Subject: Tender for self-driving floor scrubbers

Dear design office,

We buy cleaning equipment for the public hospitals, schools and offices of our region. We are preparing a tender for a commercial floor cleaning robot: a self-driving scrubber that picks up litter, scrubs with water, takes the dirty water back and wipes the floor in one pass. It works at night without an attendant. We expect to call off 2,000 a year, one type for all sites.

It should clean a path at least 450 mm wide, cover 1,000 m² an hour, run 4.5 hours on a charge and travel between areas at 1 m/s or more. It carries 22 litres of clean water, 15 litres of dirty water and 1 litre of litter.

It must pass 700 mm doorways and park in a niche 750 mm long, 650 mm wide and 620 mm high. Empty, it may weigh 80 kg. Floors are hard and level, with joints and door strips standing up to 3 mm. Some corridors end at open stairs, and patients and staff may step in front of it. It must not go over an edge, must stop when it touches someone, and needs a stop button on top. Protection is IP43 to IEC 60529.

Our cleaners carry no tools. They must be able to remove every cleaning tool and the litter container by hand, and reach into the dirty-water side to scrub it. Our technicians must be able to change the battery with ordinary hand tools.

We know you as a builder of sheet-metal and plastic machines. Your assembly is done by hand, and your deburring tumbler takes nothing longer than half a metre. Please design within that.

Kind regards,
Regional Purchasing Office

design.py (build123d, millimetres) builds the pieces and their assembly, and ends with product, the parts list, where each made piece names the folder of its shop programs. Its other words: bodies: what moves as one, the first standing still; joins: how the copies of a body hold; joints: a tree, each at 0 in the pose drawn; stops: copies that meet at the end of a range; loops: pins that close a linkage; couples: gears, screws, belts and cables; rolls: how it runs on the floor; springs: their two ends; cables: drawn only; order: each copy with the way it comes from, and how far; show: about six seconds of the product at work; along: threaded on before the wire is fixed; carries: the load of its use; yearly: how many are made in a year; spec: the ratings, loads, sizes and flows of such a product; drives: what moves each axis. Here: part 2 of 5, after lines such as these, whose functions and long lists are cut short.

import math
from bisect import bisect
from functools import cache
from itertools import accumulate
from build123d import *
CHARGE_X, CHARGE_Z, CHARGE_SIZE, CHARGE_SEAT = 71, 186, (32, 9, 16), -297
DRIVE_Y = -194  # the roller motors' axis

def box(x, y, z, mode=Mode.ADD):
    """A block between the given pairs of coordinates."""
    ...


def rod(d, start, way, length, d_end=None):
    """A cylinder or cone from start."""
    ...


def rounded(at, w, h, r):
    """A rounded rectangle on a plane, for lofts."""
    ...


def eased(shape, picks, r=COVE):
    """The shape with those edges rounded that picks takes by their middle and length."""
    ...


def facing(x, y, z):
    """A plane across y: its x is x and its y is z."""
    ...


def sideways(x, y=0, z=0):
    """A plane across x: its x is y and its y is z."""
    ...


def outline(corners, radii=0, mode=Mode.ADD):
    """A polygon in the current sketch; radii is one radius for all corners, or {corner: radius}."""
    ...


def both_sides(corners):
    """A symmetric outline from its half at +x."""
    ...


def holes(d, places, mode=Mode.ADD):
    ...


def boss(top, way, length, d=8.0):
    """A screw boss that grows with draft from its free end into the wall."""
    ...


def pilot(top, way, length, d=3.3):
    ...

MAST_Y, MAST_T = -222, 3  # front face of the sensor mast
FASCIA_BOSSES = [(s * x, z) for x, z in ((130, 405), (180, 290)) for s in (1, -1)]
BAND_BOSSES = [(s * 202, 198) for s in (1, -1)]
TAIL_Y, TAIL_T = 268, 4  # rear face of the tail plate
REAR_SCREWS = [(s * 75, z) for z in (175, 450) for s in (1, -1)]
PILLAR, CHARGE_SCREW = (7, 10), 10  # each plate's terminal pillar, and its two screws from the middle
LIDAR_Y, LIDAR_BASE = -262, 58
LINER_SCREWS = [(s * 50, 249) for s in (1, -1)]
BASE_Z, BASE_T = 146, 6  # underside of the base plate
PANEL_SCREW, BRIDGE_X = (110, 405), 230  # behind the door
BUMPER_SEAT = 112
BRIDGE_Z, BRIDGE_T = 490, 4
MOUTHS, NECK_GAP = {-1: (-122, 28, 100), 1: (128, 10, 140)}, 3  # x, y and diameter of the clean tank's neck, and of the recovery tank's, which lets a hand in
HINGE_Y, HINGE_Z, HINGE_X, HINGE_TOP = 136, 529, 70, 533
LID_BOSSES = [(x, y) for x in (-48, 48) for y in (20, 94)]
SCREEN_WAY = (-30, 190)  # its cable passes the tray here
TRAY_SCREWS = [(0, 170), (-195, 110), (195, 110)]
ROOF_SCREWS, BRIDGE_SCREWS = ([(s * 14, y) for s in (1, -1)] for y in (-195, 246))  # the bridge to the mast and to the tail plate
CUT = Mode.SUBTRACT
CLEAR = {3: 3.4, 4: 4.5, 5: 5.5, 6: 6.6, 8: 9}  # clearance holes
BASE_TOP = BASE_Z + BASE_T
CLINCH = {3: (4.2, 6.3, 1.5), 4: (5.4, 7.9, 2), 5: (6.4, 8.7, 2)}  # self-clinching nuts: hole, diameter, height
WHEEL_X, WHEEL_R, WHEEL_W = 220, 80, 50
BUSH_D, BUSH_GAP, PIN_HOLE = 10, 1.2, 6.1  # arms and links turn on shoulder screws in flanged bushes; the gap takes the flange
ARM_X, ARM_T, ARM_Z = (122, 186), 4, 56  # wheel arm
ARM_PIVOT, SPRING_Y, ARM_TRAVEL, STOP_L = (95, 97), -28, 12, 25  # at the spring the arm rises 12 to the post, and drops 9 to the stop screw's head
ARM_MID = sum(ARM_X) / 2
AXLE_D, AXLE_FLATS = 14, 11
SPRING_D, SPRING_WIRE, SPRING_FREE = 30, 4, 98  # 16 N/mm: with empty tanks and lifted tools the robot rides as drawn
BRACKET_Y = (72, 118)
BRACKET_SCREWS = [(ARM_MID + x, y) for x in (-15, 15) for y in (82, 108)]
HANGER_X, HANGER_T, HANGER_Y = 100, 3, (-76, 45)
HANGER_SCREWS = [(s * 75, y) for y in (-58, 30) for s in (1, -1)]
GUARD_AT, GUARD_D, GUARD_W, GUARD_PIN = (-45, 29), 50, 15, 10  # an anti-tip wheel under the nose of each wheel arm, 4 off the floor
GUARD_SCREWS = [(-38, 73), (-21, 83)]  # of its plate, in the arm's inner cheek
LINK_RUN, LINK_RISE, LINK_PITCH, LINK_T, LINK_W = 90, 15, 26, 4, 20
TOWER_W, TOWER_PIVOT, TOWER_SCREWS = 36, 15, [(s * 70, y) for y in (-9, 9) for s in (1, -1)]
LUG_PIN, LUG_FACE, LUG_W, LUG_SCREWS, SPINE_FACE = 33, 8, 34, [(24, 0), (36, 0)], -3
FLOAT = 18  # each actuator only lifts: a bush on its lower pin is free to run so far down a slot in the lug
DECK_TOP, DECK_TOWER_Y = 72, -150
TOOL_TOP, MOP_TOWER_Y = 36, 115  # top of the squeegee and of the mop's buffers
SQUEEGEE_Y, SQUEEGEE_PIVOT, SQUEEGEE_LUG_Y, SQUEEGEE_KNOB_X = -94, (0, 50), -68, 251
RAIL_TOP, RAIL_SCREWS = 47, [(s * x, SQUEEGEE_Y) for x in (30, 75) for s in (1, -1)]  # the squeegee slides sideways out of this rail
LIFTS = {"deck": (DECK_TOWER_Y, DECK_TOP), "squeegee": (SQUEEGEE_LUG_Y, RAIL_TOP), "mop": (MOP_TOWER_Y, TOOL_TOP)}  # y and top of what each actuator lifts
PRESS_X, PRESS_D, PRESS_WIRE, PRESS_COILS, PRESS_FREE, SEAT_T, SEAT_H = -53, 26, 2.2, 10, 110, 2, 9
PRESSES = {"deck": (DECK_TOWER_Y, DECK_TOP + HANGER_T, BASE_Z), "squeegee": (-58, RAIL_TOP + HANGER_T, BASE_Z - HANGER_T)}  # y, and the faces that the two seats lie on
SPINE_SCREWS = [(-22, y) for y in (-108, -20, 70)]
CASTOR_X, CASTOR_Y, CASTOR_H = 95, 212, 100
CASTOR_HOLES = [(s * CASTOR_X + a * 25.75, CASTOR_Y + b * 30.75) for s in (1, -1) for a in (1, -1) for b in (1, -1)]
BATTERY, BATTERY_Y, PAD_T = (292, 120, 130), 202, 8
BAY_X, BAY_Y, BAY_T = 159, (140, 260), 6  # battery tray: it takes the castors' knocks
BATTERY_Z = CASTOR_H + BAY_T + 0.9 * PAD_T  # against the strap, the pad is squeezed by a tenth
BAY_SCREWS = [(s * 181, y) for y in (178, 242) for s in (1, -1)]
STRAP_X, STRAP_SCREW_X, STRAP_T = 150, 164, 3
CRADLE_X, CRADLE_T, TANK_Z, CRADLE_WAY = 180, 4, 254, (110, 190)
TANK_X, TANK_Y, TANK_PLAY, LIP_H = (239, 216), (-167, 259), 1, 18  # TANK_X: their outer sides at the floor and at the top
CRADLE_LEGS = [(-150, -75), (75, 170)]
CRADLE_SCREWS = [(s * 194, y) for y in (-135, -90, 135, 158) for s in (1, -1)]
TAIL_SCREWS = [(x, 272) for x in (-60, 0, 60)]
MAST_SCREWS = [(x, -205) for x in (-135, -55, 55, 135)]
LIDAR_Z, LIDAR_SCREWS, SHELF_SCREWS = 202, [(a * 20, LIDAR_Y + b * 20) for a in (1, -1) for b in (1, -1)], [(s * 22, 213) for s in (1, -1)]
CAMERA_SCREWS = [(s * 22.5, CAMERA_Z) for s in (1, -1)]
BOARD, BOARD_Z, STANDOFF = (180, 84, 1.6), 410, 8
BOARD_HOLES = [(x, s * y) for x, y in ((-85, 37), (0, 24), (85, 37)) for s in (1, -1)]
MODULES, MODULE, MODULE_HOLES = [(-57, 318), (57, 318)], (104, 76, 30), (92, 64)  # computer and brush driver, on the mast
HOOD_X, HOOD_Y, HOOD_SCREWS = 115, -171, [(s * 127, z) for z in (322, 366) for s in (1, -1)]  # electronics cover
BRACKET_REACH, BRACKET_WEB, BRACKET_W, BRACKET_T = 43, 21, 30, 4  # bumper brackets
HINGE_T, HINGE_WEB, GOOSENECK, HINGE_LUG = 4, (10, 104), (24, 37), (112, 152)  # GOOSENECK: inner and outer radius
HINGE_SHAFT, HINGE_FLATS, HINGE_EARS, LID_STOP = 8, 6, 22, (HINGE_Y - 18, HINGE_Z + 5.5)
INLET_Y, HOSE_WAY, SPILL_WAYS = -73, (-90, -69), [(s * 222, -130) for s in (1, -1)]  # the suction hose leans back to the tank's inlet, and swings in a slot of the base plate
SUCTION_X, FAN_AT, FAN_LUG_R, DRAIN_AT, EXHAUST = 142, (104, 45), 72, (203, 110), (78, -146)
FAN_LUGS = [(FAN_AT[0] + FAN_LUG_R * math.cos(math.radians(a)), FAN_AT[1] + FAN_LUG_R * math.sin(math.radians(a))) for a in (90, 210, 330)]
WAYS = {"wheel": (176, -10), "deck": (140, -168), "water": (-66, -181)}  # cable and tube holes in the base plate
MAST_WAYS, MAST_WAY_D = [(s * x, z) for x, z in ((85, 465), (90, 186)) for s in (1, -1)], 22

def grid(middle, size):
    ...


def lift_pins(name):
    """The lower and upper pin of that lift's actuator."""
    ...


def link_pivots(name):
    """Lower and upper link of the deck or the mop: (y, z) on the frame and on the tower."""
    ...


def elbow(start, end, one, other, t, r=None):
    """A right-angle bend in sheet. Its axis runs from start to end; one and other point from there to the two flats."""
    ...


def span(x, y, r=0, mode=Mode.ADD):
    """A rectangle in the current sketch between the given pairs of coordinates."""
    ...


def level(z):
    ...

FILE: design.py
def make_lift_hanger():
    t, x, top, (front, back) = HANGER_T, HANGER_X, BASE_Z, HANGER_Y
    with BuildPart() as hanger:
        with BuildSketch(level(top - t)):
            span((2 * t - x, x - 2 * t), HANGER_Y)
            span((-18, 51), (front - 20, SQUEEGEE_LUG_Y + 29), 12, CUT)
            holes(CLEAR[6], HANGER_SCREWS + FAN_LUGS[1:2], CUT)
            holes(CLEAR[5], [(PRESS_X, PRESSES["squeegee"][0])], CUT)
        extrude(amount=t)
        for s in (1, -1):
            with BuildSketch(sideways(s * (x - t))):
                outline([(front, top - 2 * t), (front, 90), (-40, 90), (-12, 38), (14, 38), (back, 58), (back, top - 2 * t)], {1: 8, 2: 15, 3: 10, 4: 10, 5: 10})
                holes(PIN_HOLE, [a for name in ("deck", "mop") for a, _ in link_pivots(name)], CUT)
                holes(BUSH_D, [SQUEEGEE_PIVOT], CUT)
            extrude(amount=s * t)
            elbow((s * (x - 2 * t), front, top - 2 * t), (s * (x - 2 * t), back, top - 2 * t), (s, 0, 0), (0, 0, 1), t)
    return hanger.part


def make_lift_tower():
    """One stands on the deck, one on the mop."""
    t, x, y = HANGER_T, HANGER_X, TOWER_W / 2
    top = TOWER_PIVOT + LINK_PITCH + 9
    with BuildPart() as tower:
        with BuildSketch():
            span((2 * t - x, x - 2 * t), (-y, y))
            holes(CLEAR[4], TOWER_SCREWS, CUT)
            holes(CLINCH[5][0], LUG_SCREWS + [(s * PRESS_X, 0) for s in (1, -1)], CUT)  # the outer two take the deck's spring seat or the mop's buffers
        extrude(amount=t)
        for s in (1, -1):
            with BuildSketch(sideways(s * (x - t))):
                outline([(-y, 2 * t), (y, 2 * t), (y, 16), (10, top), (-10, top), (-y, 16)], {3: 8, 4: 8})
                holes(PIN_HOLE, [(0, TOWER_PIVOT), (0, TOWER_PIVOT + LINK_PITCH)], CUT)
                holes(CLEAR[8], [(0, TOWER_PIVOT + LINK_PITCH / 2)], CUT)  # a straight driver reaches the actuator's pin through here, 8 down its slot
            extrude(amount=s * t)
            elbow((s * (x - 2 * t), -y, 2 * t), (s * (x - 2 * t), y, 2 * t), (s, 0, 0), (0, 0, -1), t)
    return tower.part


def make_lift_link():
    with BuildPart() as link:
        with BuildSketch():
            length = math.hypot(LINK_RUN, LINK_RISE)
            with Locations((length / 2, 0)):
                SlotCenterToCenter(length, LINK_W)
            holes(BUSH_D, [(0, 0), (length, 0)], CUT)
        extrude(amount=LINK_T)
    return link.part


def make_lift_lug():
    """Stands beside the actuator's rod."""
    t, x, y = HANGER_T, LUG_FACE, LUG_W / 2
    with BuildPart() as lug:
        with BuildSketch():
            span((x + 2 * t, 44), (-y, y), {1: 4, 2: 4})
            holes(CLEAR[5], LUG_SCREWS, CUT)
        extrude(amount=t)
        with BuildSketch(sideways(x)):
            outline(both_sides([(y, 2 * t), (y, 16), (11, LUG_PIN + 10)]), {2: 7, 3: 7})
            with Locations((0, LUG_PIN - FLOAT / 2)):
                SlotOverall(FLOAT + BUSH_D + 0.1, BUSH_D + 0.3, rotation=90, mode=CUT)
        extrude(amount=t)
        elbow((x + 2 * t, -y, 2 * t), (x + 2 * t, y, 2 * t), (-1, 0, 0), (0, 0, -1), t)
    return lug.part


def make_lift_spine():
    """Carries the upper pins of the three actuators, and the middle of the cradle."""
    t, x, foot, top = HANGER_T, SPINE_FACE, BASE_TOP + 2 * HANGER_T, TANK_Z - CRADLE_T
    deck, squeegee, mop = (lift_pins(name)[1] for name in LIFTS)
    feet = [(deck.Y + 24, squeegee.Y - 24), (squeegee.Y + 24, mop.Y - 24)]
    with BuildPart() as spine:
        with BuildSketch(sideways(x - t)):
            (a, b), (c, d) = feet
            outline([(deck.Y - 12, top), (deck.Y - 12, deck.Z - 9), (a, deck.Z - 9), (a, foot), (b, foot), (b, squeegee.Z - 9), (c, squeegee.Z - 9), (c, foot), (d, foot), (d, mop.Z - 9), (mop.Y + 12, mop.Z - 9), (mop.Y + 12, top)], {k: 4 for k in (0, 1, 2, 5, 6, 9, 10, 11)})
            holes(PIN_HOLE, [(p.Y, p.Z) for p in (deck, squeegee, mop)], CUT)
            span((-25, 75), (175, 230), 15, CUT)
        extrude(amount=t)
        for front, back in feet:
            with BuildSketch(level(BASE_TOP)):
                span((-32, x - 2 * t), (front, back), {0: 4, 3: 4})
                holes(CLEAR[5], SPINE_SCREWS, CUT)
            extrude(amount=t)
            elbow((x - 2 * t, front, foot), (x - 2 * t, back, foot), (1, 0, 0), (0, 0, -1), t)
    return spine.part


def make_wheel_arm():
    """Symmetric about x = 0, so that one arm serves both sides."""
    t, x, (pivot_y, pivot_z) = ARM_T, (ARM_X[1] - ARM_X[0]) / 2, ARM_PIVOT
    front, back, low = SPRING_Y - 19, 66, ARM_Z + 2 * ARM_T
    with BuildPart() as arm:
        with BuildSketch(level(ARM_Z)):
            span((2 * t - x, x - 2 * t), (front, back))
            with Locations((0, SPRING_Y)):
                SlotCenterToCenter(7, 8.6, rotation=90, mode=CUT)
        extrude(amount=t)
        for s in (1, -1):
            with BuildSketch(sideways(s * (x - t))):
                outline([(front, low), (back, low), (back, low + 5), (pivot_y + 11, pivot_z - 12), (pivot_y + 11, pivot_z + 11), (-14, WHEEL_R + 18), (front, low + 14)], {3: 10, 4: 10, 5: 15, 6: 5})
                with BuildSketch(mode=CUT):  # the axle's flats carry the motor's torque
                    holes(AXLE_D + 0.2, [(0, WHEEL_R)])
                    span((-(AXLE_FLATS + 0.2) / 2, (AXLE_FLATS + 0.2) / 2), (0, 200), mode=Mode.INTERSECT)
                holes(PIN_HOLE, [ARM_PIVOT], CUT)
                holes(6, GUARD_SCREWS, CUT)
            extrude(amount=s * t)
            elbow((s * (x - 2 * t), front, low), (s * (x - 2 * t), back, low), (s, 0, 0), (0, 0, -1), t)
    return arm.part


def make_guard_plate():
    """Flat, so that one plate serves both sides."""
    (y, z), (low_y, low_z), (high_y, high_z) = GUARD_AT, *GUARD_SCREWS
    with BuildPart() as plate:
        with BuildSketch(sideways(-ARM_T / 2)):
            outline([(y - 14, z - 12), (y + 9, z - 12), (high_y + 7, low_z - 5), (high_y + 7, high_z + 13), (low_y - 11, low_z + 3)], {0: 10, 1: 10, 2: 20, 3: 6, 4: 10})
            holes(CLEAR[6], GUARD_SCREWS, CUT)
            holes(GUARD_PIN - 1.8, [GUARD_AT], CUT)
        extrude(amount=ARM_T)
    return plate.part


def make_wheel_bracket():
    t, (front, back), (pivot_y, pivot_z) = ARM_T, BRACKET_Y, ARM_PIVOT
    x, top = (ARM_X[1] - ARM_X[0]) / 2 + BUSH_GAP + t, BASE_Z - 2 * t
    with BuildPart() as bracket:
        with BuildSketch(level(BASE_Z - t)):
            span((2 * t - x, x - 2 * t), BRACKET_Y)
            holes(CLEAR[6], [(a - ARM_MID, b) for a, b in BRACKET_SCREWS], CUT)
        extrude(amount=t)
        for s in (1, -1):
            with BuildSketch(sideways(s * (x - t))):
                outline([(front, top), (front, top - 14), (pivot_y - 11, pivot_z - 12), (pivot_y + 11, pivot_z - 12), (back, top - 14), (back, top)], {2: 9, 3: 9})
                holes(BUSH_D, [ARM_PIVOT], CUT)
            extrude(amount=s * t)
            elbow((s * (x - 2 * t), front, top), (s * (x - 2 * t), back, top), (s, 0, 0), (0, 0, 1), t)
    return bracket.part


POST_D, POST_THREAD = 20, 14
POST_L = BASE_Z - ARM_Z - ARM_T - ARM_TRAVEL


def make_spring_post():
    """Guides the wheel spring; its foot is the bump stop."""
    with BuildPart() as post:
        Cylinder(POST_D / 2, POST_L, align=(Align.CENTER, Align.CENTER, Align.MIN))
        chamfer(post.edges().filter_by(GeomType.CIRCLE), 0.5)
        for z, way in ((0, 1), (POST_L, -1)):
            add([rod(6, (0, 0, z), (0, 0, way), POST_THREAD), rod(5, (0, 0, z), (0, 0, way), POST_THREAD + 4)], mode=CUT)
    return post.part


def make_wheel_spring():
    with BuildPart() as spring:
        with BuildSketch():
            Circle(SPRING_D / 2)
            Circle(SPRING_D / 2 - SPRING_WIRE, mode=CUT)
        extrude(amount=BASE_Z - ARM_Z - ARM_T)
    return spring.part


def press_length(name):
    _, low, high = PRESSES[name]
    return high - low - 2 * SEAT_T


def press_spring(name):
    with BuildPart() as spring:
        with BuildSketch():
            Circle(PRESS_D / 2)
            Circle(PRESS_D / 2 - PRESS_WIRE, mode=CUT)
        extrude(amount=press_length(name))
    return spring.part


def make_deck_spring():
    return press_spring("deck")


def make_squeegee_spring():
    return press_spring("squeegee")


def make_spring_seat():
    """Centres one end of the deck's or the squeegee's spring."""
    r, spigot = PRESS_D / 2, PRESS_D / 2 - PRESS_WIRE - 0.3
    with BuildPart() as seat:
        turned([(CLEAR[5] / 2, 0), (r + 0.1, 0), (r, SEAT_T), (spigot, SEAT_T), (spigot - 0.6, SEAT_H), (spigot - 2, SEAT_H), (spigot - 2.2, SEAT_T), (CLEAR[5] / 2 + 0.1, SEAT_T)])
    return seat.part


def hat(x, t, top, foot, wide, out, places, d, r=4):
    """The two legs and feet of a hat section, whose web has its far face at top; the feet stand on foot and reach to out."""
    way = math.copysign(1, foot - top)
    for s in (1, -1):
        with BuildSketch(sideways(s * (x - t))) as leg:
            span(wide, sorted((top + way * 2 * t, foot - way * 2 * t)))
        extrude(leg.sketch, amount=s * t)
        with BuildSketch(level(foot)) as flange:
            span((s * (x + t), s * out), wide, {1: r, 2: r})
            holes(d, places, CUT)
        extrude(flange.sketch, amount=-way * t)
        elbow((s * (x - 2 * t), wide[0], top + way * 2 * t), (s * (x - 2 * t), wide[1], top + way * 2 * t), (s, 0, 0), (0, 0, -way), t)
        elbow((s * (x + t), wide[0], foot - way * 2 * t), (s * (x + t), wide[1], foot - way * 2 * t), (-s, 0, 0), (0, 0, way), t)


def make_battery_tray():
    """Hangs under the base plate, with the castors under it; four screws let it down with the battery."""
    t = BAY_T
    with BuildPart() as tray:
        with BuildSketch(level(CASTOR_H)):
            span((2 * t - BAY_X, BAY_X - 2 * t), BAY_Y)
            holes(CLEAR[8], CASTOR_HOLES, CUT)
        extrude(amount=t)
        hat(BAY_X, t, CASTOR_H, BASE_Z, BAY_Y, 191, BAY_SCREWS, CLEAR[6], 12)
    return tray.part


def make_battery_pad():
    with BuildPart() as pad:
        with BuildSketch(level(CASTOR_H + BAY_T)):
            with Locations((0, BATTERY_Y)):
                RectangleRounded(BATTERY[0], BATTERY[1] - 4, 6)
            holes(17, CASTOR_HOLES, CUT)
        extrude(amount=PAD_T)
    return pad.part


def make_battery_strap():
    t, top, wide = STRAP_T, BATTERY_Z + BATTERY[2] + STRAP_T, (BATTERY_Y - 15, BATTERY_Y + 15)
    with BuildPart() as strap:
        with BuildSketch(level(top - t)):
            span((2 * t - STRAP_X, STRAP_X - 2 * t), wide)
        extrude(amount=t)
        hat(STRAP_X, t, top, BASE_TOP, wide, 173, [(s * STRAP_SCREW_X, BATTERY_Y) for s in (1, -1)], CLEAR[5])
    return strap.part


def make_tank_cradle():
    """Four lips keep the tanks; the rear one also carries the tail plate. Its floor is the roof of the power electrics."""
    t, x, top, wing, nose, tail = CRADLE_T, CRADLE_X - 2 * CRADLE_T, TANK_Z, 60, 100, 80
    side, front, back = TANK_X[0] + TANK_PLAY - t, TANK_Y[0] - TANK_PLAY + t, TAIL_Y - TAIL_T - 2 * t
    with BuildPart() as cradle:
        with BuildSketch(level(top - t)):
            outline(both_sides([(nose, front), (x, -156), (x, -wing), (side, -wing), (side, wing), (x, wing), (x, 200), (130, 250), (tail, 250), (tail, back)]), {6: 20, 7: 20, 12: 20, 13: 20})
            holes(50, [(SUCTION_X, INLET_Y), FAN_AT], CUT)
        extrude(amount=t)
        for legs in CRADLE_LEGS:
            hat(CRADLE_X, t, top, BASE_TOP, legs, 204, CRADLE_SCREWS, CLEAR[5])
        add(rod(36, (-200, *CRADLE_WAY), (1, 0, 0), 400), mode=CUT)  # hose and cables
        for s in (1, -1):
            with BuildSketch(sideways(s * (side + t))):
                span((-wing, wing), (top + t, top + LIP_H), {2: 4, 3: 4})
            extrude(amount=s * t)
            elbow((s * side, -wing, top + t), (s * side, wing, top + t), (s, 0, 0), (0, 0, -1), t)
        with BuildSketch(facing(0, front - t, 0)):
            span((-nose, nose), (top + t, top + LIP_H), {2: 4, 3: 4})
        extrude(amount=t)
        elbow((-nose, front, top + t), (nose, front, top + t), (0, -1, 0), (0, 0, -1), t)
        with BuildSketch(facing(0, back + 2 * t, 0)):
            span((-tail, tail), (top + t, 286), {2: 4, 3: 4})
            holes(4, TAIL_SCREWS, CUT)
        extrude(amount=t)
        elbow((-tail, back, top + t), (tail, back, top + t), (0, 1, 0), (0, 0, -1), t)
    return cradle.part


def board_holes():
    return [(x, BOARD_Z + y) for x, y in BOARD_HOLES]


def module_screws():
    return [p for middle in MODULES for p in grid(middle, MODULE_HOLES)]


def make_sensor_mast():
    """Carries the whole nose, and spreads the heat of the two modules."""
    t, y = MAST_T, MAST_Y + 2 * MAST_T
    low, high = BASE_TOP + 2 * t, BRIDGE_Z - 2 * t
    with BuildPart() as mast:
        with BuildSketch(facing(0, MAST_Y + t, 0)):
            half = [(150, low), (150, low + 14), (210, 186), (210, 210), (64, 216), (64, 270), (188, 274), (188, 300), (140, 380), (140, 420), (HOOD_X, high - 14), (HOOD_X, high)]
            outline(both_sides(half), {k: 4 for k in (2, 3, 4, 5, 6, 7, 16, 17, 18, 19, 20, 21)})
            holes(CLEAR[4], FASCIA_BOSSES + BAND_BOSSES + SHELF_SCREWS, CUT)
            holes(CLEAR[3], CAMERA_SCREWS, CUT)
            holes(CLINCH[3][0], board_holes() + LINER_SCREWS, CUT)
            holes(CLINCH[4][0], HOOD_SCREWS + module_screws(), CUT)
            holes(MAST_WAY_D, MAST_WAYS, CUT)
        extrude(amount=t)
        with BuildSketch(level(BASE_TOP)):
            span((-150, 150), (y, -194), {2: 4, 3: 4})
            holes(CLINCH[5][0], MAST_SCREWS, CUT)
        extrude(amount=t)
        with BuildSketch(level(BRIDGE_Z - t)):  # roof of the electronics
            span((-HOOD_X, HOOD_X), (y, HOOD_Y), {2: 4, 3: 4})
            holes(CLINCH[4][0], ROOF_SCREWS, CUT)
        extrude(amount=t)
        elbow((-150, y, low), (150, y, low), (0, -1, 0), (0, 0, -1), t)
        elbow((-HOOD_X, y, high), (HOOD_X, y, high), (0, -1, 0), (0, 0, 1), t)
    return mast.part


def make_electronics_cover():
    t, x, foot, (low, high) = 1.5, HOOD_X, MAST_Y + MAST_T, (274, BRIDGE_Z - 12)
    with BuildPart() as cover:
        with BuildSketch(facing(0, HOOD_Y, 0)):
            span((2 * t - x, x - 2 * t), (low, high))
            with Locations(*[(a * 57, z) for a in (1, -1) for z in range(294, 364, 3)]):  # vents over the two modules, too narrow for a 1 mm wire
                SlotOverall(70, 0.8, mode=CUT)
        extrude(amount=t)
        for s in (1, -1):
            with BuildSketch(sideways(s * (x - t))):
                outline([(HOOD_Y - 2 * t, low), (HOOD_Y - 2 * t, high), (foot + 5, high), (foot + 5, 378), (foot + 2 * t, 378), (foot + 2 * t, 310), (foot + 5, 310), (foot + 5, low)])
            extrude(amount=s * t)
            with BuildSketch(facing(0, foot + t, 0)):
                span((s * (x + t), s * 135), (310, 378), {1: 4, 2: 4})
                holes(CLEAR[4], HOOD_SCREWS, CUT)
            extrude(amount=t)
            elbow((s * (x - 2 * t), HOOD_Y - 2 * t, low), (s * (x - 2 * t), HOOD_Y - 2 * t, high), (s, 0, 0), (0, 1, 0), t)
            elbow((s * (x + t), foot + 2 * t, 310), (s * (x + t), foot + 2 * t, 378), (-s, 0, 0), (0, -1, 0), t)
    return cover.part


def make_lidar_shelf():
    t, z = 2, LIDAR_Z
    with BuildPart() as shelf:
        with BuildSketch(level(z - t)):
            span((-32, 32), (LIDAR_Y - 28, MAST_Y - 2 * t), {0: 5, 1: 5})
            holes(CLEAR[3], LIDAR_SCREWS, CUT)
        extrude(amount=t)
        with BuildSketch(facing(0, MAST_Y, 0)):
            span((-32, 32), (z + t, 220), {2: 4, 3: 4})
            holes(CLINCH[4][0], SHELF_SCREWS, CUT)
        extrude(amount=t)
        elbow((-32, MAST_Y - 2 * t, z + t), (32, MAST_Y - 2 * t, z + t), (0, 1, 0), (0, 0, -1), t)
    return shelf.part


def make_tail_plate():
    t, high = TAIL_T, BRIDGE_Z - 2 * TAIL_T
    with BuildPart() as plate:
        with BuildSketch(facing(0, TAIL_Y, 0)):
            outline(both_sides([(88, 162), (88, 464), (30, 474), (30, high)]), {0: 6, 1: 6, 6: 6, 7: 6})
            holes(CLEAR[4], TAIL_SCREWS, CUT)
            holes(4, REAR_SCREWS, CUT)
        extrude(amount=t)
        with BuildSketch(level(BRIDGE_Z - t)):
            span((-30, 30), (236, TAIL_Y - 2 * t), {0: 3, 1: 3})
            holes(4, BRIDGE_SCREWS, CUT)
        extrude(amount=t)
        elbow((-30, TAIL_Y - 2 * t, high), (30, TAIL_Y - 2 * t, high), (0, 1, 0), (0, 0, 1), t)
    return plate.part


def hinge_ears():
    return [(HINGE_Y + s * HINGE_EARS / 2, HINGE_Z) for s in (1, -1)]


def make_top_bridge():
    """Ties mast and tail plate over the tanks, and carries the lid's hinges and the side panels."""
    t, z, bar, lug = BRIDGE_T, BRIDGE_Z, (97, 122), HINGE_LUG
    x, h = BRIDGE_X - 2 * t, HINGE_X - 2 * t
    with BuildPart() as bridge:
        with BuildSketch(level(z)):
            half = [(24, -206), (24, 84), (120, 84), (160, bar[0]), (x, bar[0]), (x, bar[1]), (150, bar[1]), (120, lug[0] - 6), (h - 6, lug[0] - 6), (h - 6, lug[0]), (h, lug[0]), (h, lug[1]), (h - 6, lug[1]), (h - 6, 226), (24, 256)]
            outline(both_sides(half), {k: 10 for corner in (0, 1, 13, 14) for k in (corner, 2 * len(half) - 1 - corner)})
            holes(CLEAR[4], ROOF_SCREWS + BRIDGE_SCREWS, CUT)
            holes(4, TRAY_SCREWS, CUT)
            holes(28, [SCREEN_WAY], CUT)
        extrude(amount=t)
        for s in (1, -1):
            with BuildSketch(sideways(s * (BRIDGE_X - t))):
                span(bar, (PANEL_SCREW[1] - 8, z - t), {0: 5, 1: 5})
                holes(4, [PANEL_SCREW], CUT)
            extrude(amount=s * t)
            with BuildSketch(sideways(s * (HINGE_X - t))):
                outline([(lug[0], z + 2 * t), (lug[1], z + 2 * t), (lug[1], HINGE_Z + 7), (lug[0], HINGE_Z + 11)], {2: 4, 3: 4})
                holes(HINGE_SHAFT + 2.4, [(HINGE_Y, HINGE_Z)], CUT)
                holes(3, hinge_ears(), CUT)
                holes(4, [LID_STOP], CUT)
            extrude(amount=s * t)
            elbow((s * x, bar[0], z - t), (s * x, bar[1], z - t), (s, 0, 0), (0, 0, 1), t)
            elbow((s * h, lug[0], z + 2 * t), (s * h, lug[1], z + 2 * t), (s, 0, 0), (0, 0, -1), t)
    return bridge.part


def make_lid_hinge():
    """Two goosenecks on one web: they swing the lid clear of the top cover, until their legs meet the stop screws."""
    t, top, (front, back), (inner, outer) = HINGE_T, HINGE_TOP, HINGE_WEB, GOOSENECK
    x, y, z = HINGE_X + 1 + t, HINGE_Y, HINGE_Z
    leg = y - (LID_STOP[1] - z - 3.5)  # its front edge, which lies level under the screw's head at 90 degrees
    heel = leg + outer - inner
    with BuildPart() as hinge:
        with BuildSketch(level(top - t)):
            span((2 * t - x, x - 2 * t), HINGE_WEB)
            span((-36, 36), (front + 16, back - 16), 10, CUT)
            holes(CLEAR[4], LID_BOSSES, CUT)
        extrude(amount=t)
        for s in (1, -1):
            with BuildSketch(sideways(s * (x - t))) as neck:
                holes(2 * outer, [(y, z)])
                holes(2 * inner, [(y, z)], CUT)
                span((y - outer, heel), (z - outer, top - 2 * t), mode=Mode.INTERSECT)
                outline([(front, top - 2 * t), (front, top - 18), (back + 2, top - 24), (back + 2, top - 2 * t)], {1: 4})
                outline([(leg, z - 30), (heel, z - 30), (heel, z + 8.5), (y - 8.5, z + 8.5), (y - 8.5, z - 8.5), (leg, z - 12)], {2: 10, 3: 8, 4: 4})
                fillet([neck.vertices().sort_by_distance(at)[0] for at in ((y - inner, z), (leg, z - inner), (heel, z - outer), (back, z - 20))], 2)
                with BuildSketch(mode=CUT):  # the shaft's flats carry the friction's torque
                    holes(HINGE_SHAFT + 0.2, [(y, z)])
                    span((y - 9, y + 9), (z - HINGE_FLATS / 2 - 0.1, z + HINGE_FLATS / 2 + 0.1), mode=Mode.INTERSECT)
            extrude(amount=s * t)
            elbow((s * (x - 2 * t), front, top - 2 * t), (s * (x - 2 * t), back, top - 2 * t), (s, 0, 0), (0, 0, 1), t)
    return hinge.part


def make_bumper_bracket():
    """Its origin is under the bumper's boss; +y leads to the base plate."""
    t, x, web, top = BRACKET_T, BRACKET_W / 2, BRACKET_WEB, BASE_Z - BUMPER_SEAT
    with BuildPart() as bracket:
        with BuildSketch(level(-t)):
            span((-x, x), (-7, web - t), {0: 10, 1: 10})
            holes(CLEAR[4], [(0, 0)], CUT)
        extrude(amount=t)
        box((-x, x), (web, web + t), (t, top - 2 * t))
        with BuildSketch(level(top - t)):
            span((-x, x), (web + 2 * t, BRACKET_REACH + 9), {2: 4, 3: 4})
            holes(CLEAR[5], [(0, BRACKET_REACH)], CUT)
        extrude(amount=t)
        elbow((-x, web - t, t), (x, web - t, t), (0, 1, 0), (0, 0, -1), t)
        elbow((-x, web + 2 * t, top - 2 * t), (x, web + 2 * t, top - 2 * t), (0, -1, 0), (0, 0, 1), t)
    return bracket.part


def make_control_board():
    with BuildPart() as board:
        with BuildSketch():
            RectangleRounded(*BOARD[:2], 3)
            holes(3.2, BOARD_HOLES, CUT)
        extrude(amount=BOARD[2])
    return board.part


def make_charging_plate():
    """Its back lies on z = 0."""
    w, h, deep = CHARGE_SIZE
    with BuildPart() as plate:
        Box(w, h, deep, align=(Align.CENTER, Align.CENTER, Align.MIN))
        for x, d in ((-CHARGE_SCREW, 3), (0, 4), (CHARGE_SCREW, 3)):
            tapped(d, (x, 0, 0), (0, 0, 1), 8)
    return plate.part


# ---------------------------------------------------------------- sizes of the brush deck
ROLLER_D, ROLLER_Z, ROLLER_HALF, CORE_D, CORE_BORE = 66, 33, 256, 42, 37
SWEEP_Y, SCRUB_Y = -238, -150
DECK_X, PLATE_T, PLATE_Y, PLATE_Z = 260, 4, (-284, -93), (8, 76)  # DECK_X: inner faces of the end plates
BELT_PITCH, BELT_TEETH, BELT_W, PULLEY_TEETH = 5, 45, 9, 20  # 225-5MGT-9 on two equal pulleys at fixed centres
BELT_C = (BELT_TEETH - PULLEY_TEETH) * BELT_PITCH / 2
DRIVE_Z = ROLLER_Z + math.sqrt(BELT_C**2 - (SCRUB_Y - DRIVE_Y) ** 2)
BELT_SLANT = math.degrees(math.acos((SCRUB_Y - DRIVE_Y) / BELT_C))
PULLEY_SEAT, PULLEY_W = 4.6, 12.4  # from the inner face of the end plate
MOTOR_D, MOTOR_L, MOTOR_PILOT, MOTOR_PCD, MOTOR_SHAFT = 42, 120, 22, 32, 10
HUB_END = 13.2  # the motor's pulley is counterbored down to here, for the screw in the shaft's end
CARRIER_D, CARRIER_L, CARRIER_SPIGOT, CARRIER_PCD = 35, 26, 16, 26  # bearing carrier
BEARING, SEAT_PRESS, PLUG_PRESS = (12, 28, 8), 0.01, 0.09  # 6001, sealed, stainless; interference in aluminium (with retaining compound) and in acetal
PLUG_FACE, PLUG_LIP = 0.5, 0.3  # the idler's bearing snaps in behind a lip: its face, from the end of the core, and the lip's height
DOG_AF, DOG_L, SEAT_D, JOURNAL_PRESS = 17, 17, 10, 0.01  # the journal is 12 m5
ARCH_R, HOUSING_T, HOUSING_NOSE, VALLEY_Z = 35.5, 3, -272.5, 50
PORTS = [((-268, 65), -90), ((DRIVE_Y, 47), -90), ((-121, 63), 45)]  # screw ports of the housing, and the way that each opens
TOWER_NUTS = [*LUG_SCREWS, (PRESS_X, 0)]
IDLER_R, CAP_R, CAP_T, CAP_SCREW, GRIP = 34.5, 38, 3, (42, -17), (36, 28, 13)
COVER_R, COVER_H, COVER_T = 21, 16, 2
HAIR_SCREWS = [(-263, 25), (-206, 18)]  # in the right end plate
HAIR_D, HAIR_T, HAIR_EAR = 46, 3, 11  # the hair guard that they hold
DRIP_D, DRIP_BORE, DRIP_JETS, DRIP_PITCH, JET_D = 10, 5, 12, 42, 0.6
BOX_X, BOX_Z, BOX_BACK, BOX_NOSE, BOX_T, DRAFT = 235, (19, 71.7), -273, (-340, -308), 2.5, 0.018
BOX_SCREW, BOX_TAB, BOX_HOOK = (-248, 37), (-241, (26, 48)), (244, (16, 68))  # tab and hook: inner edge and heights
FINGERS, FINGER_PITCH, FINGER_GAP, FINGER_TIP = 76, 6, 1.5, (-261, 3.5)  # the ribbed row under the dust box
FILTER_HOOD, FILTER_Y, FILTER_SCREWS = (82, 72, 16), -276, [(s * 48, -254) for s in (1, -1)]
DRY_FAN_EARS, LOW_CAMERA_X, FILTER_W, FILTER_SPAN = [(33, 18), (-33, -18)], 27, 46, (-33, 2)  # the filter lies wholly ahead of the housing


def on_circle(d, count=3, turn=0):
    return [(d / 2 * math.cos(a), d / 2 * math.sin(a)) for a in (math.radians(turn + 360 * k / count) for k in range(count))]


def turned(profile, mode=Mode.ADD, radii=0):
    """A ring or round body about z from its half section, as (radius, z)."""
    with BuildSketch(Plane.XZ) as section:
        outline(profile, radii)
    revolve(section.sketch, Axis.Z, mode=mode)


def tapped(d, start, way, depth):
    """A blind threaded hole, with its drilled run-out."""
    core = {3: 2.5, 4: 3.3, 5: 4.2, 6: 5}[d]
    add([rod(d, start, way, depth), rod(core, start, way, depth + 3 * (d - core))], mode=CUT)


@cache
def housing_section():
    """The extruded section of the deck, in y and z."""
    rollers = [(SWEEP_Y, ROLLER_Z), (SCRUB_Y, ROLLER_Z)]
    with BuildSketch() as section:
        holes(2 * (ARCH_R + HOUSING_T), rollers)
        span((SWEEP_Y, 0), (VALLEY_Z, DECK_TOP), mode=Mode.INTERSECT)
        span((HOUSING_NOSE, SWEEP_Y + 4), (DECK_TOP - 3.5, DECK_TOP))
        span((SCRUB_Y - 13, SCRUB_Y + 13), (60, DECK_TOP))  # pad for the lift tower
        span((DRIVE_Y - 15, DRIVE_Y + 15), (VALLEY_Z, VALLEY_Z + HOUSING_T))
        holes(8.8, [at for at, _ in PORTS])
        holes(2 * ARCH_R, rollers, CUT)
        for at, turn in PORTS:
            holes(3.3, [at], CUT)
            with Locations(Location(at, turn)):
                Rectangle(6, 2, align=(Align.MIN, Align.CENTER), mode=CUT)
    return section.sketch


def make_deck_housing():
    with BuildPart() as housing:
        extrude(sideways(-DECK_X) * housing_section(), amount=2 * DECK_X, dir=(1, 0, 0))
        add([rod(4, (s * DECK_X, *at), (-s, 0, 0), 14) for at, _ in PORTS for s in (1, -1)], mode=CUT)
        add([rod(4, (x, DECK_TOWER_Y + y, DECK_TOP), (0, 0, -1), 8) for x, y in TOWER_SCREWS], mode=CUT)
        add([rod(9.5, (x, DECK_TOWER_Y + y, DECK_TOP), (0, 0, -1), 8) for x, y in TOWER_NUTS], mode=CUT)  # clear of the tower's nuts
        add([rod(3, (x, y, DECK_TOP), (0, 0, -1), 6) for x, y in FILTER_SCREWS], mode=CUT)
        add(rod(12, (WAYS["water"][0], DRIVE_Y, 60), (0, 0, -1), 20), mode=CUT)
    return housing.part


def belt_frame(side):
    """On the inner face of that end plate at the motor's axis: z points outward and x to the driven roller."""
    return Pos(0, DRIVE_Y) * Rot(0, 0, 90 - 90 * side) * sideways(DECK_X, 0, DRIVE_Z).location * Rot(0, 0, -BELT_SLANT)


def idler_frame(side):
    """On the inner face of that end plate at the axis of the roller that idles there: x points to the middle."""
    return Pos(0, DRIVE_Y) * Rot(0, 0, 90 - 90 * side) * sideways(DECK_X, SWEEP_Y - DRIVE_Y, ROLLER_Z).location

def countersunk(side):
    """The end plate's countersunk holes: thread size and frame on the outer face."""
    drive = [(BELT_C + x, y) for x, y in on_circle(CARRIER_PCD)] + on_circle(MOTOR_PCD, 3, 60)
    return [(3, belt_frame(side) * Pos(x, y, PLATE_T)) for x, y in drive] + [(4, Plane((side * (DECK_X + PLATE_T), *at), z_dir=(side, 0, 0)).location) for at, _ in PORTS]


def end_plate(side):
    t, (front, back), (low, high) = PLATE_T, PLATE_Y, PLATE_Z
    edge, heights = BOX_HOOK if side > 0 else BOX_TAB
    back = SQUEEGEE_Y - 19 if side > 0 else back  # the squeegee is drawn out behind the left plate
    with BuildPart() as plate:
        with BuildSketch(sideways(side * DECK_X)):
            nose = [(front + 10, high), (front, heights[1])] if side > 0 else [(front, high)]
            outline([(front, low), (back, low), (back, high), *nose], {0: 6, 1: 2, 2: 2, 3: 6 if side > 0 else high - heights[1] - 2})
            holes(2 * COVER_R + 2, [(DRIVE_Y, DRIVE_Z)])
            holes(CLEAR[6], [(DRIVE_Y, ROLLER_Z)], CUT)
            if side < 0:
                holes(CLEAR[4], HAIR_SCREWS, CUT)
        extrude(amount=side * t)
        with BuildSketch(Plane(belt_frame(side))):
            holes(MOTOR_PILOT + 0.2, [(0, 0)])
            holes(CARRIER_SPIGOT + 0.2, [(BELT_C, 0)])
            holes(4, [(BELT_C / 2, 0)])
        extrude(amount=t, mode=CUT)
        with BuildSketch(Plane(idler_frame(side))):  # the roller comes out through this arch
            holes(2 * IDLER_R, [(0, 0)])
            span((-IDLER_R, IDLER_R), (-ROLLER_Z, 0))
            holes(CLINCH[4][0], [CAP_SCREW])
        extrude(amount=t, mode=CUT)
        for d, at in countersunk(side):
            sink = (2.24 * d - CLEAR[d]) / 2
            add([at * rod(CLEAR[d], (0, 0, 0), (0, 0, -1), t), at * rod(2.24 * d, (0, 0, 0), (0, 0, -1), sink, CLEAR[d])], mode=CUT)
        with BuildSketch(facing(0, front - t, 0)):  # holds the dust box
            span((edge, side * (DECK_X - t)), heights, {0: 3, 3: 3})
            if side < 0:
                holes(CLINCH[4][0], [BOX_SCREW], CUT)
        extrude(amount=t)
        elbow((side * (DECK_X - t), front, heights[0]), (side * (DECK_X - t), front, heights[1]), (side, 0, 0), (0, -1, 0), t)
    return plate.part


def make_left_end_plate():
    return end_plate(1)


def make_right_end_plate():
    return end_plate(-1)


def make_hair_guard():
    """Closes the gap at the sweeping roller's driven end to 1 mm, so that threads don't wind on the bearing carrier."""
    axis = (SWEEP_Y, ROLLER_Z)
    with BuildPart() as guard:
        with BuildSketch(sideways(-DECK_X)):
            holes(HAIR_D, [axis])
            for at in HAIR_SCREWS:
                SlotCenterPoint(axis, at, HAIR_EAR)
            holes(CARRIER_D + 1, [axis], CUT)
            holes(4, HAIR_SCREWS, CUT)
        extrude(amount=HAIR_T)
    return guard.part


def carrier_profile():
    r, seat, deep, spigot = CARRIER_D / 2, (BEARING[1] - SEAT_PRESS) / 2, 2 * BEARING[2] - CARRIER_L, CARRIER_SPIGOT / 2
    return [(seat + 0.5, -CARRIER_L), (r, -CARRIER_L), (r, 0), (spigot, 0), (spigot, 2.5), (spigot - 0.5, 3), (6.5, 3), (6.5, deep + 1), (10, deep + 1), (10, deep), (seat, deep), (seat, 0.5 - CARRIER_L)]


def make_bearing_carrier():
    """Two 6001 bearings, inside the roller's core; z = 0 seats on the end plate."""
    with BuildPart() as carrier:
        turned(carrier_profile())
        for x, y in on_circle(CARRIER_PCD):
            tapped(3, (x, y, 0), (0, 0, -1), 7)
    return carrier.part


def shaft_profile():
    """From the tip of the pulley's seat to the dog, as (radius, z)."""
    r, seat, end = (BEARING[0] + JOURNAL_PRESS) / 2, SEAT_D / 2, PULLEY_SEAT + PULLEY_W
    return [(seat - 0.5, end), (seat, end - 0.5), (seat, PULLEY_SEAT), (r - 0.4, PULLEY_SEAT), (r, PULLEY_SEAT - 0.4), (r, -CARRIER_L), (8, -CARRIER_L), (8, -CARRIER_L - 1), (10, -CARRIER_L - 1)]


def make_roller_shaft():
    tail = -CARRIER_L - 1 - DOG_L
    with BuildPart() as shaft:
        with BuildSketch(level(tail)):
            RegularPolygon(DOG_AF / 2, 6, major_radius=False)
        extrude(amount=70)
        turned([(0, PULLEY_SEAT + PULLEY_W), *shaft_profile(), (10, tail + 2.5), (7.5, tail), (0, tail)], Mode.INTERSECT)
        box((-6, 6), (SEAT_D / 2 - 1, 7), (PULLEY_SEAT, 20), CUT)  # flat for the pulley
    return shaft.part


def plug_profile():
    """z = 0 seats on the end of the roller's core; the spigot is knurled."""
    r, seat, deep = (CORE_BORE + PLUG_PRESS) / 2, (BEARING[1] - PLUG_PRESS) / 2, PLUG_FACE - BEARING[2]
    lip = [(seat, PLUG_FACE), (seat - PLUG_LIP, 1.2), (seat - PLUG_LIP, 1.4)]
    return [(seat + 0.3, 2), (CORE_D / 2, 2), (CORE_D / 2, 0), (r, 0), (r, -11), (r - 1, -12), (11, -12), (11, deep), (seat, deep), *lip]


def make_idler_plug():
    with BuildPart() as plug:
        turned(plug_profile())
    return plug.part


def make_idler_cap():
    """z = 0 seats on the outer face of the end plate; the pin carries the roller's bearing."""
    w, h, tall = GRIP
    low, top, shoulder = PLATE_Z[0] - ROLLER_Z, CAP_T + tall, ROLLER_HALF + PLUG_FACE - DECK_X - PLATE_T
    with BuildPart() as cap:
        rib = IDLER_R - 0.25  # in the plate's arch; its outer root is square, to seat on the plate's edge
        turned([(rib, 1), (rib, -3), (rib - 2, -3), (rib - 2, 0), (rib - 4, 0), (rib - 4, 1)], radii={3: 1})
        box((-60, 60), (-60, -12), (-4, 2), CUT)
        with BuildSketch():
            Circle(CAP_R)
            span((-CAP_R, CAP_R), (low, 0))
            span((0, CAP_SCREW[0] + 8), (low, CAP_SCREW[1] + 8), 6)
            span((-60, 60), (low - 20, low), mode=CUT)
            holes(CLEAR[4], [CAP_SCREW], CUT)
        extrude(amount=CAP_T)
        add(Solid.make_loft([rounded(level(CAP_T), w, h, 5), rounded(level(top), w - 1, h - 1, 4.5)]))
        fillet(cap.edges().filter_by(lambda e: abs((e @ 0.5).Z - CAP_T) < 0.01 and abs((e @ 0.5).X) < w / 2 + 1 and abs((e @ 0.5).Y) < h / 2 + 1), 1.25)  # the grip's root
        add(eased(Solid.make_loft([rounded(level(0), w - 5, h - 5, 2.5), rounded(level(top - 2.5), w - 6, h - 6, 2)]), lambda p, _: p.Z > top - 2.6, 1.25), mode=CUT)
        pin, tip = BEARING[0] / 2 - 0.01, shoulder - BEARING[2]
        turned([(3.3, top - 2.5), (7.4, top - 2.5), (7, shoulder), (pin, shoulder), (pin, tip + 0.6), (pin - 0.6, tip), (3.7, tip)])
    return cap.part


def make_belt_cover():
    """z = 0 seats on the outer face of the end plate, at the motor's axis."""
    with BuildPart() as cover:
        for inset, mode in ((0, Mode.ADD), (COVER_T, CUT)):
            with BuildPart(mode=mode) as body:
                with BuildSketch():
                    with Locations((BELT_C / 2, 0)):
                        SlotCenterToCenter(BELT_C, 2 * (COVER_R - inset))
                extrude(amount=COVER_H - inset, taper=1.5)
                fillet(body.edges().group_by(Axis.Z)[-1], 3 - inset)
        add(boss((BELT_C / 2, 0, 0), (0, 0, 1), COVER_H - 1))
        add(rod(4.8, (BELT_C / 2, 0, 0), (0, 0, 1), COVER_H, 4.4), mode=CUT)
    return cover.part


def drip_jets():
    return [(k - (DRIP_JETS - 1) / 2) * DRIP_PITCH for k in range(DRIP_JETS)]


def make_drip_bar():
    """Wets the floor between the rollers; a screw with thread sealant plugs each end. The jets are small, so that all twelve run at 0.15 l/min."""
    with BuildPart() as bar:
        add(rod(DRIP_D, (-DECK_X, 0, 0), (1, 0, 0), 2 * DECK_X))
        add(rod(DRIP_BORE, (-DECK_X, 0, 0), (1, 0, 0), 2 * DECK_X), mode=CUT)
        add([rod(6, (s * DECK_X, 0, 0), (-s, 0, 0), 11) for s in (1, -1)], mode=CUT)
        add([rod(JET_D, (x, 0, 0), (0, 0, -1), DRIP_D) for x in drip_jets()], mode=CUT)
        tapped(5, (WAYS["water"][0], 0, DRIP_D / 2), (0, 0, -1), 5.5)
    return bar.part


def dust_shape(inset):
    (low, high), (nose, corner) = BOX_Z, BOX_NOSE
    body = Solid.make_loft([rounded(facing(0, y, (low + high) / 2), 2 * (BOX_X - less), high - low - 2 * less, 6 - inset) for y, less in ((BOX_BACK, inset), (BOX_BACK - 80, inset + 80 * DRAFT))])
    rings = []
    for z, back in ((low - 2, 4), (low + 4 + inset * 0.4, 0), (high - 7 - inset * 0.4, 0), (high + 1, 7)):
        x, shift = BOX_X + 2 - inset, inset + back * (1 + inset * 0.06)
        a, b, c, d = (Vector(s * x, y, z) for s, y in ((-1, corner + shift), (1, corner + shift), (1, -260), (-1, -260)))
        face = Face(Wire([Edge.make_three_point_arc(a, (0, nose + shift, z), b), Edge.make_line(b, c), Edge.make_line(c, d), Edge.make_line(d, a)]))
        rings.append(face.fillet_2d(14 - inset, face.vertices().sort_by(Axis.Y)[:2]).outer_wire())
    return body & Solid.make_loft(rings, ruled=True)


def box_ears():
    """The screwed ear and the hooked one: side, reach, rear face and heights."""
    return [(-1, DECK_X - 4, PLATE_Y[0] - 2 * PLATE_T, (BOX_SCREW[1] - 10, BOX_SCREW[1] + 10)), (1, BOX_HOOK[0] + 4, PLATE_Y[0] - PLATE_T + 0.2 + BOX_T, (28, 60))]


def behind_ear(side, y, heights, reaches):
    """From the box's wall out to the two reaches, at that ear and at the back; it grows taller toward the back."""
    low, high = heights
    ends = [[(side * x, at, z) for x, z in ((BOX_X - 2, low - more), (reach, low - more), (reach, high + more), (BOX_X - 2, high + more))] for at, more, reach in zip((y, BOX_BACK), (0, 1.2), reaches)]
    return Solid.make_loft([Wire.make_polygon(end) for end in ends])


def box_air_notch():
    return Solid.extrude(Face(Wire.make_polygon([(x, y, BOX_Z[1] - 6) for x, y in both_sides([(20.3, BOX_BACK + 1), (18.7, BOX_BACK - 28)])])), (0, 0, 8))


def make_dust_box():
    """One litre, open toward the sweeping roller."""
    with BuildPart() as tub:
        add(dust_shape(0))
        for side, reach, y, (low, high) in box_ears():
            with BuildSketch(facing(0, y, 0)):
                span((side * (BOX_X - 2), side * reach), (low, high), {1: 4, 2: 4})
                if side < 0:
                    holes(CLEAR[4], [BOX_SCREW], CUT)
            extrude(amount=BOX_T)
            add(behind_ear(side, y, (low, high), (BOX_X + 0.6, BOX_X + 0.2)))  # a pad, which turns the draft round
            fillet(tub.edges().filter_by(lambda e: abs((e @ 0.5).Y - y + BOX_T) < 0.01 and abs((e @ 0.5).X - side * BOX_X) < 1 and e.length > 10), BOX_T / 2)  # the ear's root
        add([eased(dust_shape(BOX_T), lambda p, _: abs(p.X) < 1 and p.Y < BOX_NOSE[1] and not BOX_Z[0] + 4 < p.Z < BOX_Z[0] + 6), box_air_notch()], mode=CUT)
    return tub.part


def lip_section():
    """From the foot's front over the ramp to the tip, and back underneath, as (y, z)."""
    (y, z), low, top = FINGER_TIP, BOX_Z[0], BOX_Z[0] + BOX_T
    return [(BOX_BACK - 12, low + 12 * DRAFT), (BOX_BACK, low), (BOX_BACK, top), (BOX_BACK + 1, top), (y + 1.5, z + 1), (y, z), (BOX_BACK + 1, low - 2), (BOX_BACK - 12, low - 1.8)]


def make_dust_lip():
    """Rubber fingers under the box: they give way to litter, and lead what the roller throws up into the box."""
    half = (FINGERS * FINGER_PITCH - FINGER_GAP) / 2
    with BuildPart() as lip:
        with BuildSketch(sideways(0)):
            outline(lip_section())
        extrude(amount=half, both=True)
        with BuildSketch():
            with Locations((0, BOX_BACK + 11)):
                with GridLocations(FINGER_PITCH, 0, FINGERS - 1, 1):
                    Rectangle(FINGER_GAP, 17)
        extrude(amount=BOX_Z[0] + BOX_T, mode=CUT)
    return lip.part


@cache
def filter_hood_moulding():
    """z = 0 lies on the deck."""
    w, deep, h = FILTER_HOOD
    with BuildPart() as hood:
        add(Solid.make_loft([rounded(level(0), w, deep, 6), rounded(level(h), w - 0.5, deep - 0.5, 5.75)]))
        with BuildSketch():
            for x, y in FILTER_SCREWS:
                span((x * 0.8, x * 1.14), (y - FILTER_Y - 7, y - FILTER_Y + 7), {1: 5, 2: 5})
                holes(CLEAR[3], [(x, y - FILTER_Y)], CUT)
        extrude(amount=BOX_T)
        room = Solid.make_loft([rounded(level(0), w - 2 * BOX_T, deep - 2 * BOX_T, 3.5), rounded(level(h - BOX_T), w - 2 * BOX_T - 0.5, deep - 2 * BOX_T - 0.5, 3.25)])
        add(eased(room, lambda p, _: p.Z > h - BOX_T - 0.1, BOX_T / 2), mode=CUT)
        add(rod(38, (0, 0, h - 4), (0, 0, 1), 5), mode=CUT)
        for s in (1, -1):  # ribs, which grip the filter and stop it at the back
            add(Solid.make_loft([rounded(Plane((s * (FILTER_W / 2 + 0.4), FILTER_SPAN[1] - 10, z)), t, 20 + t, 0.3) for z, t in ((h - 10, 1.3), (h - 1, 1.7))]))
            add(Solid.make_loft([rounded(Plane((s * (FILTER_W / 2 - 1), FILTER_SPAN[1] + 1, z)), 3.6 + t, t, 0.3) for z, t in ((h - 10.5, 1.3), (h - 1, 1.7))]))
            add(Solid.make_loft([rounded(Plane((s * LOW_CAMERA_X, 5 - deep / 2, z)), t, t + 2, 1) for z, t in ((h - 12, 5.6), (h - 1, 6))]))  # takes the camera's screw
        for x, y in DRY_FAN_EARS:
            add(boss((x, y, h - 9), (0, 0, 1), 8, 5.6))
            add(pilot((x, y, h), (0, 0, -1), 9, 2.3), mode=CUT)
    return hood.part


def make_filter_hood():
    with BuildPart() as hood:
        add(filter_hood_moulding())
        add([rod(2.3, (s * LOW_CAMERA_X, -FILTER_HOOD[1] / 2 - 1, FILTER_HOOD[2] / 2), (0, 1, 0), 11) for s in (1, -1)], mode=CUT)
    return hood.part


# ---------------------------------------------------------------- squeegee and mop
BAR_HALF, BAR_W, BAR_H, BLADE_T, STRIP_T = 257, 20, 16, 3, 1.5
BLADE_SCREWS, BLADE_SCREW_Z = range(-240, 241, 120), TOOL_TOP - BAR_H / 2
SUCTION_SLOT, NOZZLE_SCREW, NOZZLE_H, HOSE_D = (26, 14), 29, 28, 32
TEE_NECK, TEE_HEAD, TEE_PLAY = (8, 2.5), (12, 3), 0.3  # width and height of the bar's T, which runs in the rail
END_CLEAR = 5  # the end blocks stay off the floor when the blades fold over
MOP_HALF, MOP_FRONT, MOP_W, MOP_Z, MOP_T, BUFFER_X = 270, (58, 99), 76, 13, 3, -PRESS_X  # front edge: y in the middle and at the ends
MOP_R = (MOP_HALF**2 + (MOP_FRONT[1] - MOP_FRONT[0]) ** 2) / (2 * (MOP_FRONT[1] - MOP_FRONT[0]))
MOP_CENTRE = (0, MOP_FRONT[0] + MOP_R)


def make_squeegee_arm():
    t, x, (pivot_y, pivot_z) = HANGER_T, HANGER_X - HANGER_T - BUSH_GAP, SQUEEGEE_PIVOT
    front, back, low = SQUEEGEE_Y - BAR_W / 2, -24, RAIL_TOP + 2 * HANGER_T
    with BuildPart() as arm:
        with BuildSketch(level(RAIL_TOP)):
            span((2 * t - x, x - 2 * t), (front, back))
            holes(CLEAR[5], RAIL_SCREWS, CUT)
            holes(CLINCH[5][0], [(a, SQUEEGEE_LUG_Y + b) for a, b in LUG_SCREWS] + [(PRESS_X, PRESSES["squeegee"][0])], CUT)
        extrude(amount=t)
        for s in (1, -1):
            with BuildSketch(sideways(s * (x - t))):
                outline([(front, low), (back, low), (back, low + 2), (pivot_y - 12, low + 2), (pivot_y - 9, pivot_z - 9), (pivot_y + 9, pivot_z - 9), (pivot_y + 9, low + 16), (front, low + 11)], {4: 6, 5: 6, 6: 12, 7: 4})
                holes(PIN_HOLE, [SQUEEGEE_PIVOT], CUT)
            extrude(amount=s * t)
            elbow((s * (x - 2 * t), front, low), (s * (x - 2 * t), back, low), (s, 0, 0), (0, 0, -1), t)
    return arm.part


def tee(foot, play=0.0):
    """Half of the T that stands on that height, or of its groove."""
    neck, head, chin = TEE_NECK[0] / 2 + play, TEE_HEAD[0] / 2 + play, foot + TEE_NECK[1] - play
    return [(neck, foot), (neck, chin), (head, chin), (head, chin + TEE_HEAD[1] + 2 * play)]


@cache
def rail_section():
    with BuildSketch() as section:
        span((-BAR_W / 2, BAR_W / 2), (0, RAIL_TOP - TOOL_TOP), {2: 2, 3: 2})
        outline(both_sides(tee(0, TEE_PLAY)), mode=CUT)
    return section.sketch


@cache
def bar_section():
    with BuildSketch() as section:
        outline(both_sides([(BAR_W / 2, -BAR_H / 2), (BAR_W / 2, BAR_H / 2), *tee(BAR_H / 2)]))
    return section.sketch


def suction_slot():
    with BuildSketch(level(0)) as slot:
        with Locations((SUCTION_X, 0)):
            SlotOverall(*SUCTION_SLOT)
    extrude(slot.sketch, amount=BAR_H, both=True, mode=CUT)


def make_squeegee_rail():
    """Stays on the arm with nozzle and hose; z = 0 lies on the bar."""
    top, roof = RAIL_TOP - TOOL_TOP, RAIL_TOP - TOOL_TOP - TEE_NECK[1] - TEE_HEAD[1]
    with BuildPart() as rail:
        extrude(sideways(-BAR_HALF) * rail_section(), amount=2 * BAR_HALF, dir=(1, 0, 0))
        suction_slot()
        for d, places in ((5, [x for x, _ in RAIL_SCREWS]), (4, [SUCTION_X - NOZZLE_SCREW, SUCTION_X + NOZZLE_SCREW]), (CLEAR[5], [SQUEEGEE_KNOB_X])):
            add([rod(d, (x, 0, top), (0, 0, -1), roof) for x in places], mode=CUT)
    return rail.part


def make_squeegee_bar():
    """One thumb screw at the left flank keeps it in the rail."""
    with BuildPart() as bar:
        extrude(sideways(-BAR_HALF) * bar_section(), amount=2 * BAR_HALF, dir=(1, 0, 0))
        suction_slot()
        add([rod(4, (x, -BAR_W / 2, 0), (0, 1, 0), BAR_W) for x in BLADE_SCREWS], mode=CUT)
        tapped(5, (SQUEEGEE_KNOB_X, 0, tee(BAR_H / 2)[-1][1]), (0, 0, -1), 9)
    return bar.part


def blade(notched):
    with BuildPart() as rubber:
        with BuildSketch():
            span((-BAR_HALF, BAR_HALF), (0, TOOL_TOP - 1))
            holes(CLEAR[4], [(x, BLADE_SCREW_Z) for x in BLADE_SCREWS], CUT)
            for x in drip_jets() if notched else ():  # the water comes in here
                span((x - 3, x + 3), (-1, 5), {2: 2, 3: 2}, CUT)
        extrude(amount=BLADE_T)
    return rubber.part


def make_front_blade():
    return blade(True)


def make_rear_blade():
    return blade(False)


def make_blade_strip():
    with BuildPart() as strip:
        with BuildSketch():
            span((-BAR_HALF, BAR_HALF), (-7, 7), 2)
            holes(CLEAR[4], [(x, 0) for x in BLADE_SCREWS], CUT)
        extrude(amount=STRIP_T)
    return strip.part


def make_squeegee_end():
    """Closes the channel between the blades."""
    with BuildPart() as end:
        with BuildSketch():
            span((-BAR_W / 2, BAR_W / 2), (END_CLEAR, TOOL_TOP - BAR_H))
        extrude(amount=PAD_T)
    return end.part


def make_suction_nozzle():
    """z = 0 lies on the squeegee's rail."""
    r = HOSE_D / 2
    with BuildPart() as nozzle:
        with BuildSketch():
            outline(both_sides([(12, -r - 1), (NOZZLE_SCREW + 6, -7), (NOZZLE_SCREW + 6, 7), (12, r + 1)]), 5)
            holes(CLEAR[4], [(s * NOZZLE_SCREW, 0) for s in (1, -1)], CUT)
            SlotOverall(*SUCTION_SLOT, mode=CUT)
        extrude(amount=3)
        turned([(r - 2.6, 3), (r + 0.3, 3), (r - 0.3, NOZZLE_H), (r - 2.1, NOZZLE_H)])
    return nozzle.part


def mop_band(inset, half):
    """The mop's plan in the current sketch: part of a ring, which keeps it clear of the castors."""
    holes(2 * (MOP_R - inset), [MOP_CENTRE])
    holes(2 * (MOP_R - MOP_W + inset), [MOP_CENTRE], CUT)
    span((-half, half), (0, 300), mode=Mode.INTERSECT)


def make_mop_holder():
    """Its long edges lie inside the pad's sleeve. It is too long for the tumbler, so the two grips are deburred by hand before the powder."""
    t, x, grip = MOP_T, MOP_HALF - 3 - 2 * MOP_T, (121, 153)
    with BuildPart() as holder:
        with BuildSketch(level(MOP_Z)):
            mop_band(0, x)
            holes(CLEAR[6], [(s * BUFFER_X, MOP_TOWER_Y) for s in (1, -1)], CUT)
        extrude(amount=t)
        for s in (1, -1):
            with BuildSketch(sideways(s * (x + t))):
                span(grip, (MOP_Z + 2 * t, MOP_Z + 18), {2: 3, 3: 3})
            extrude(amount=s * t)
            elbow((s * x, grip[0], MOP_Z + 2 * t), (s * x, grip[1], MOP_Z + 2 * t), (s, 0, 0), (0, 0, -1), t)
    return holder.part


# ---------------------------------------------------------------- tanks
TANK_T, TANK_TOP, NECK_TOP, TANK_EDGE = 5, 483, 500, 12
TANK_CORNERS, TANK_SPLIT = (90, 105), 36
BEAD, BEADS = (56, 18), [-37 + 95 * k for k in range(3)]  # upright beads in the recovery tank's long walls: 4 MPa under the fan's full suction
PORT_D, PIPE_Z, PIPE_L, PIPE_T = 38, 240, 215, 2
INLET_Z, INLET_L = 225, 235
OUTLET_D, OUTLET_FLANGE, GASKET_T = 33.2, 48, 1.7  # G 1 bulkhead; its 2 mm gasket is drawn squeezed
TANK_PORTS = {-1: [(-DRAIN_AT[0], DRAIN_AT[1])], 1: [DRAIN_AT, FAN_AT, (SUCTION_X, INLET_Y)]}


def beads(x, way, places, inset):
    """Corners and radii of beads pressed that way into the wall at x, in the order of their places."""
    half, deep = BEAD[0] / 2, BEAD[1]
    slope = math.atan2(deep, half)
    half, deep = half + inset * math.tan(slope / 2), deep + inset * (1 / math.cos(slope) - 1)
    return [corner for y in places for corner in (((x, y + way * half), 20 - inset), ((x + way * deep, y), 10 + inset), ((x, y - way * half), 20 - inset))]


@cache
def tank_shape(side, inset, top=NECK_TOP):
    """The clean tank (-1, 22 litres) or the recovery tank (1, 15 litres), or what lies so far inside it."""
    rings, (*mouth, neck) = [], MOUTHS[side]
    for z in (TANK_Z + inset, TANK_TOP - inset):
        up = z - TANK_Z
        less, out = inset + up * DRAFT, side * (TANK_X[0] + (TANK_X[1] - TANK_X[0]) * up / (TANK_TOP - TANK_Z) - inset)
        inner, front, back = TANK_SPLIT + side * (1 + less), TANK_Y[0] + less, TANK_Y[1] - less
        places = BEADS if side > 0 else []
        corners = [((inner, front), 20 - inset), ((out, front), TANK_CORNERS[0] - inset), *beads(out, -1, places[:2], inset),
                   ((out, back), TANK_CORNERS[1] - inset), ((inner, back), 20 - inset), *beads(inner, 1, places[::-1], inset)]
        with BuildSketch(mode=Mode.PRIVATE) as ring:
            outline([at for at, _ in corners], {k: r for k, (_, r) in enumerate(corners)})
        rings.append(Pos(0, 0, z) * ring.face().outer_wire())
    body = Solid.make_loft(rings, ruled=True)
    body = body.fillet(TANK_EDGE - inset, [e for group in (0, -1) for e in body.edges().group_by(Axis.Z)[group]])
    body = body.fuse(rod(neck - 2 * inset, (*mouth, TANK_TOP - 8), (0, 0, 1), top - TANK_TOP + 8))
    return body.fillet(2 + inset, [e for e in body.edges().filter_by(GeomType.CIRCLE) if abs(e.radius - neck / 2 + inset) < 0.01 and e.center().Z < TANK_TOP + 1])


def tank(side):
    with BuildPart() as shell:
        add(tank_shape(side, 0))
        add(tank_shape(side, TANK_T), mode=CUT)
        add([rod(PORT_D, (x, y, TANK_Z), (0, 0, 1), TANK_T) for x, y in TANK_PORTS[side]], mode=CUT)
    return shell.part


def make_clean_tank():
    return tank(-1)


def make_recovery_tank():
    return tank(1)


CAP_GAP, SPONGE_STRETCH, SPONGE_PRESS = 3.2, 0.022, 0.3  # room for the recovery cap's ring; sponge rings are stretched on, and squeezed by a third in all
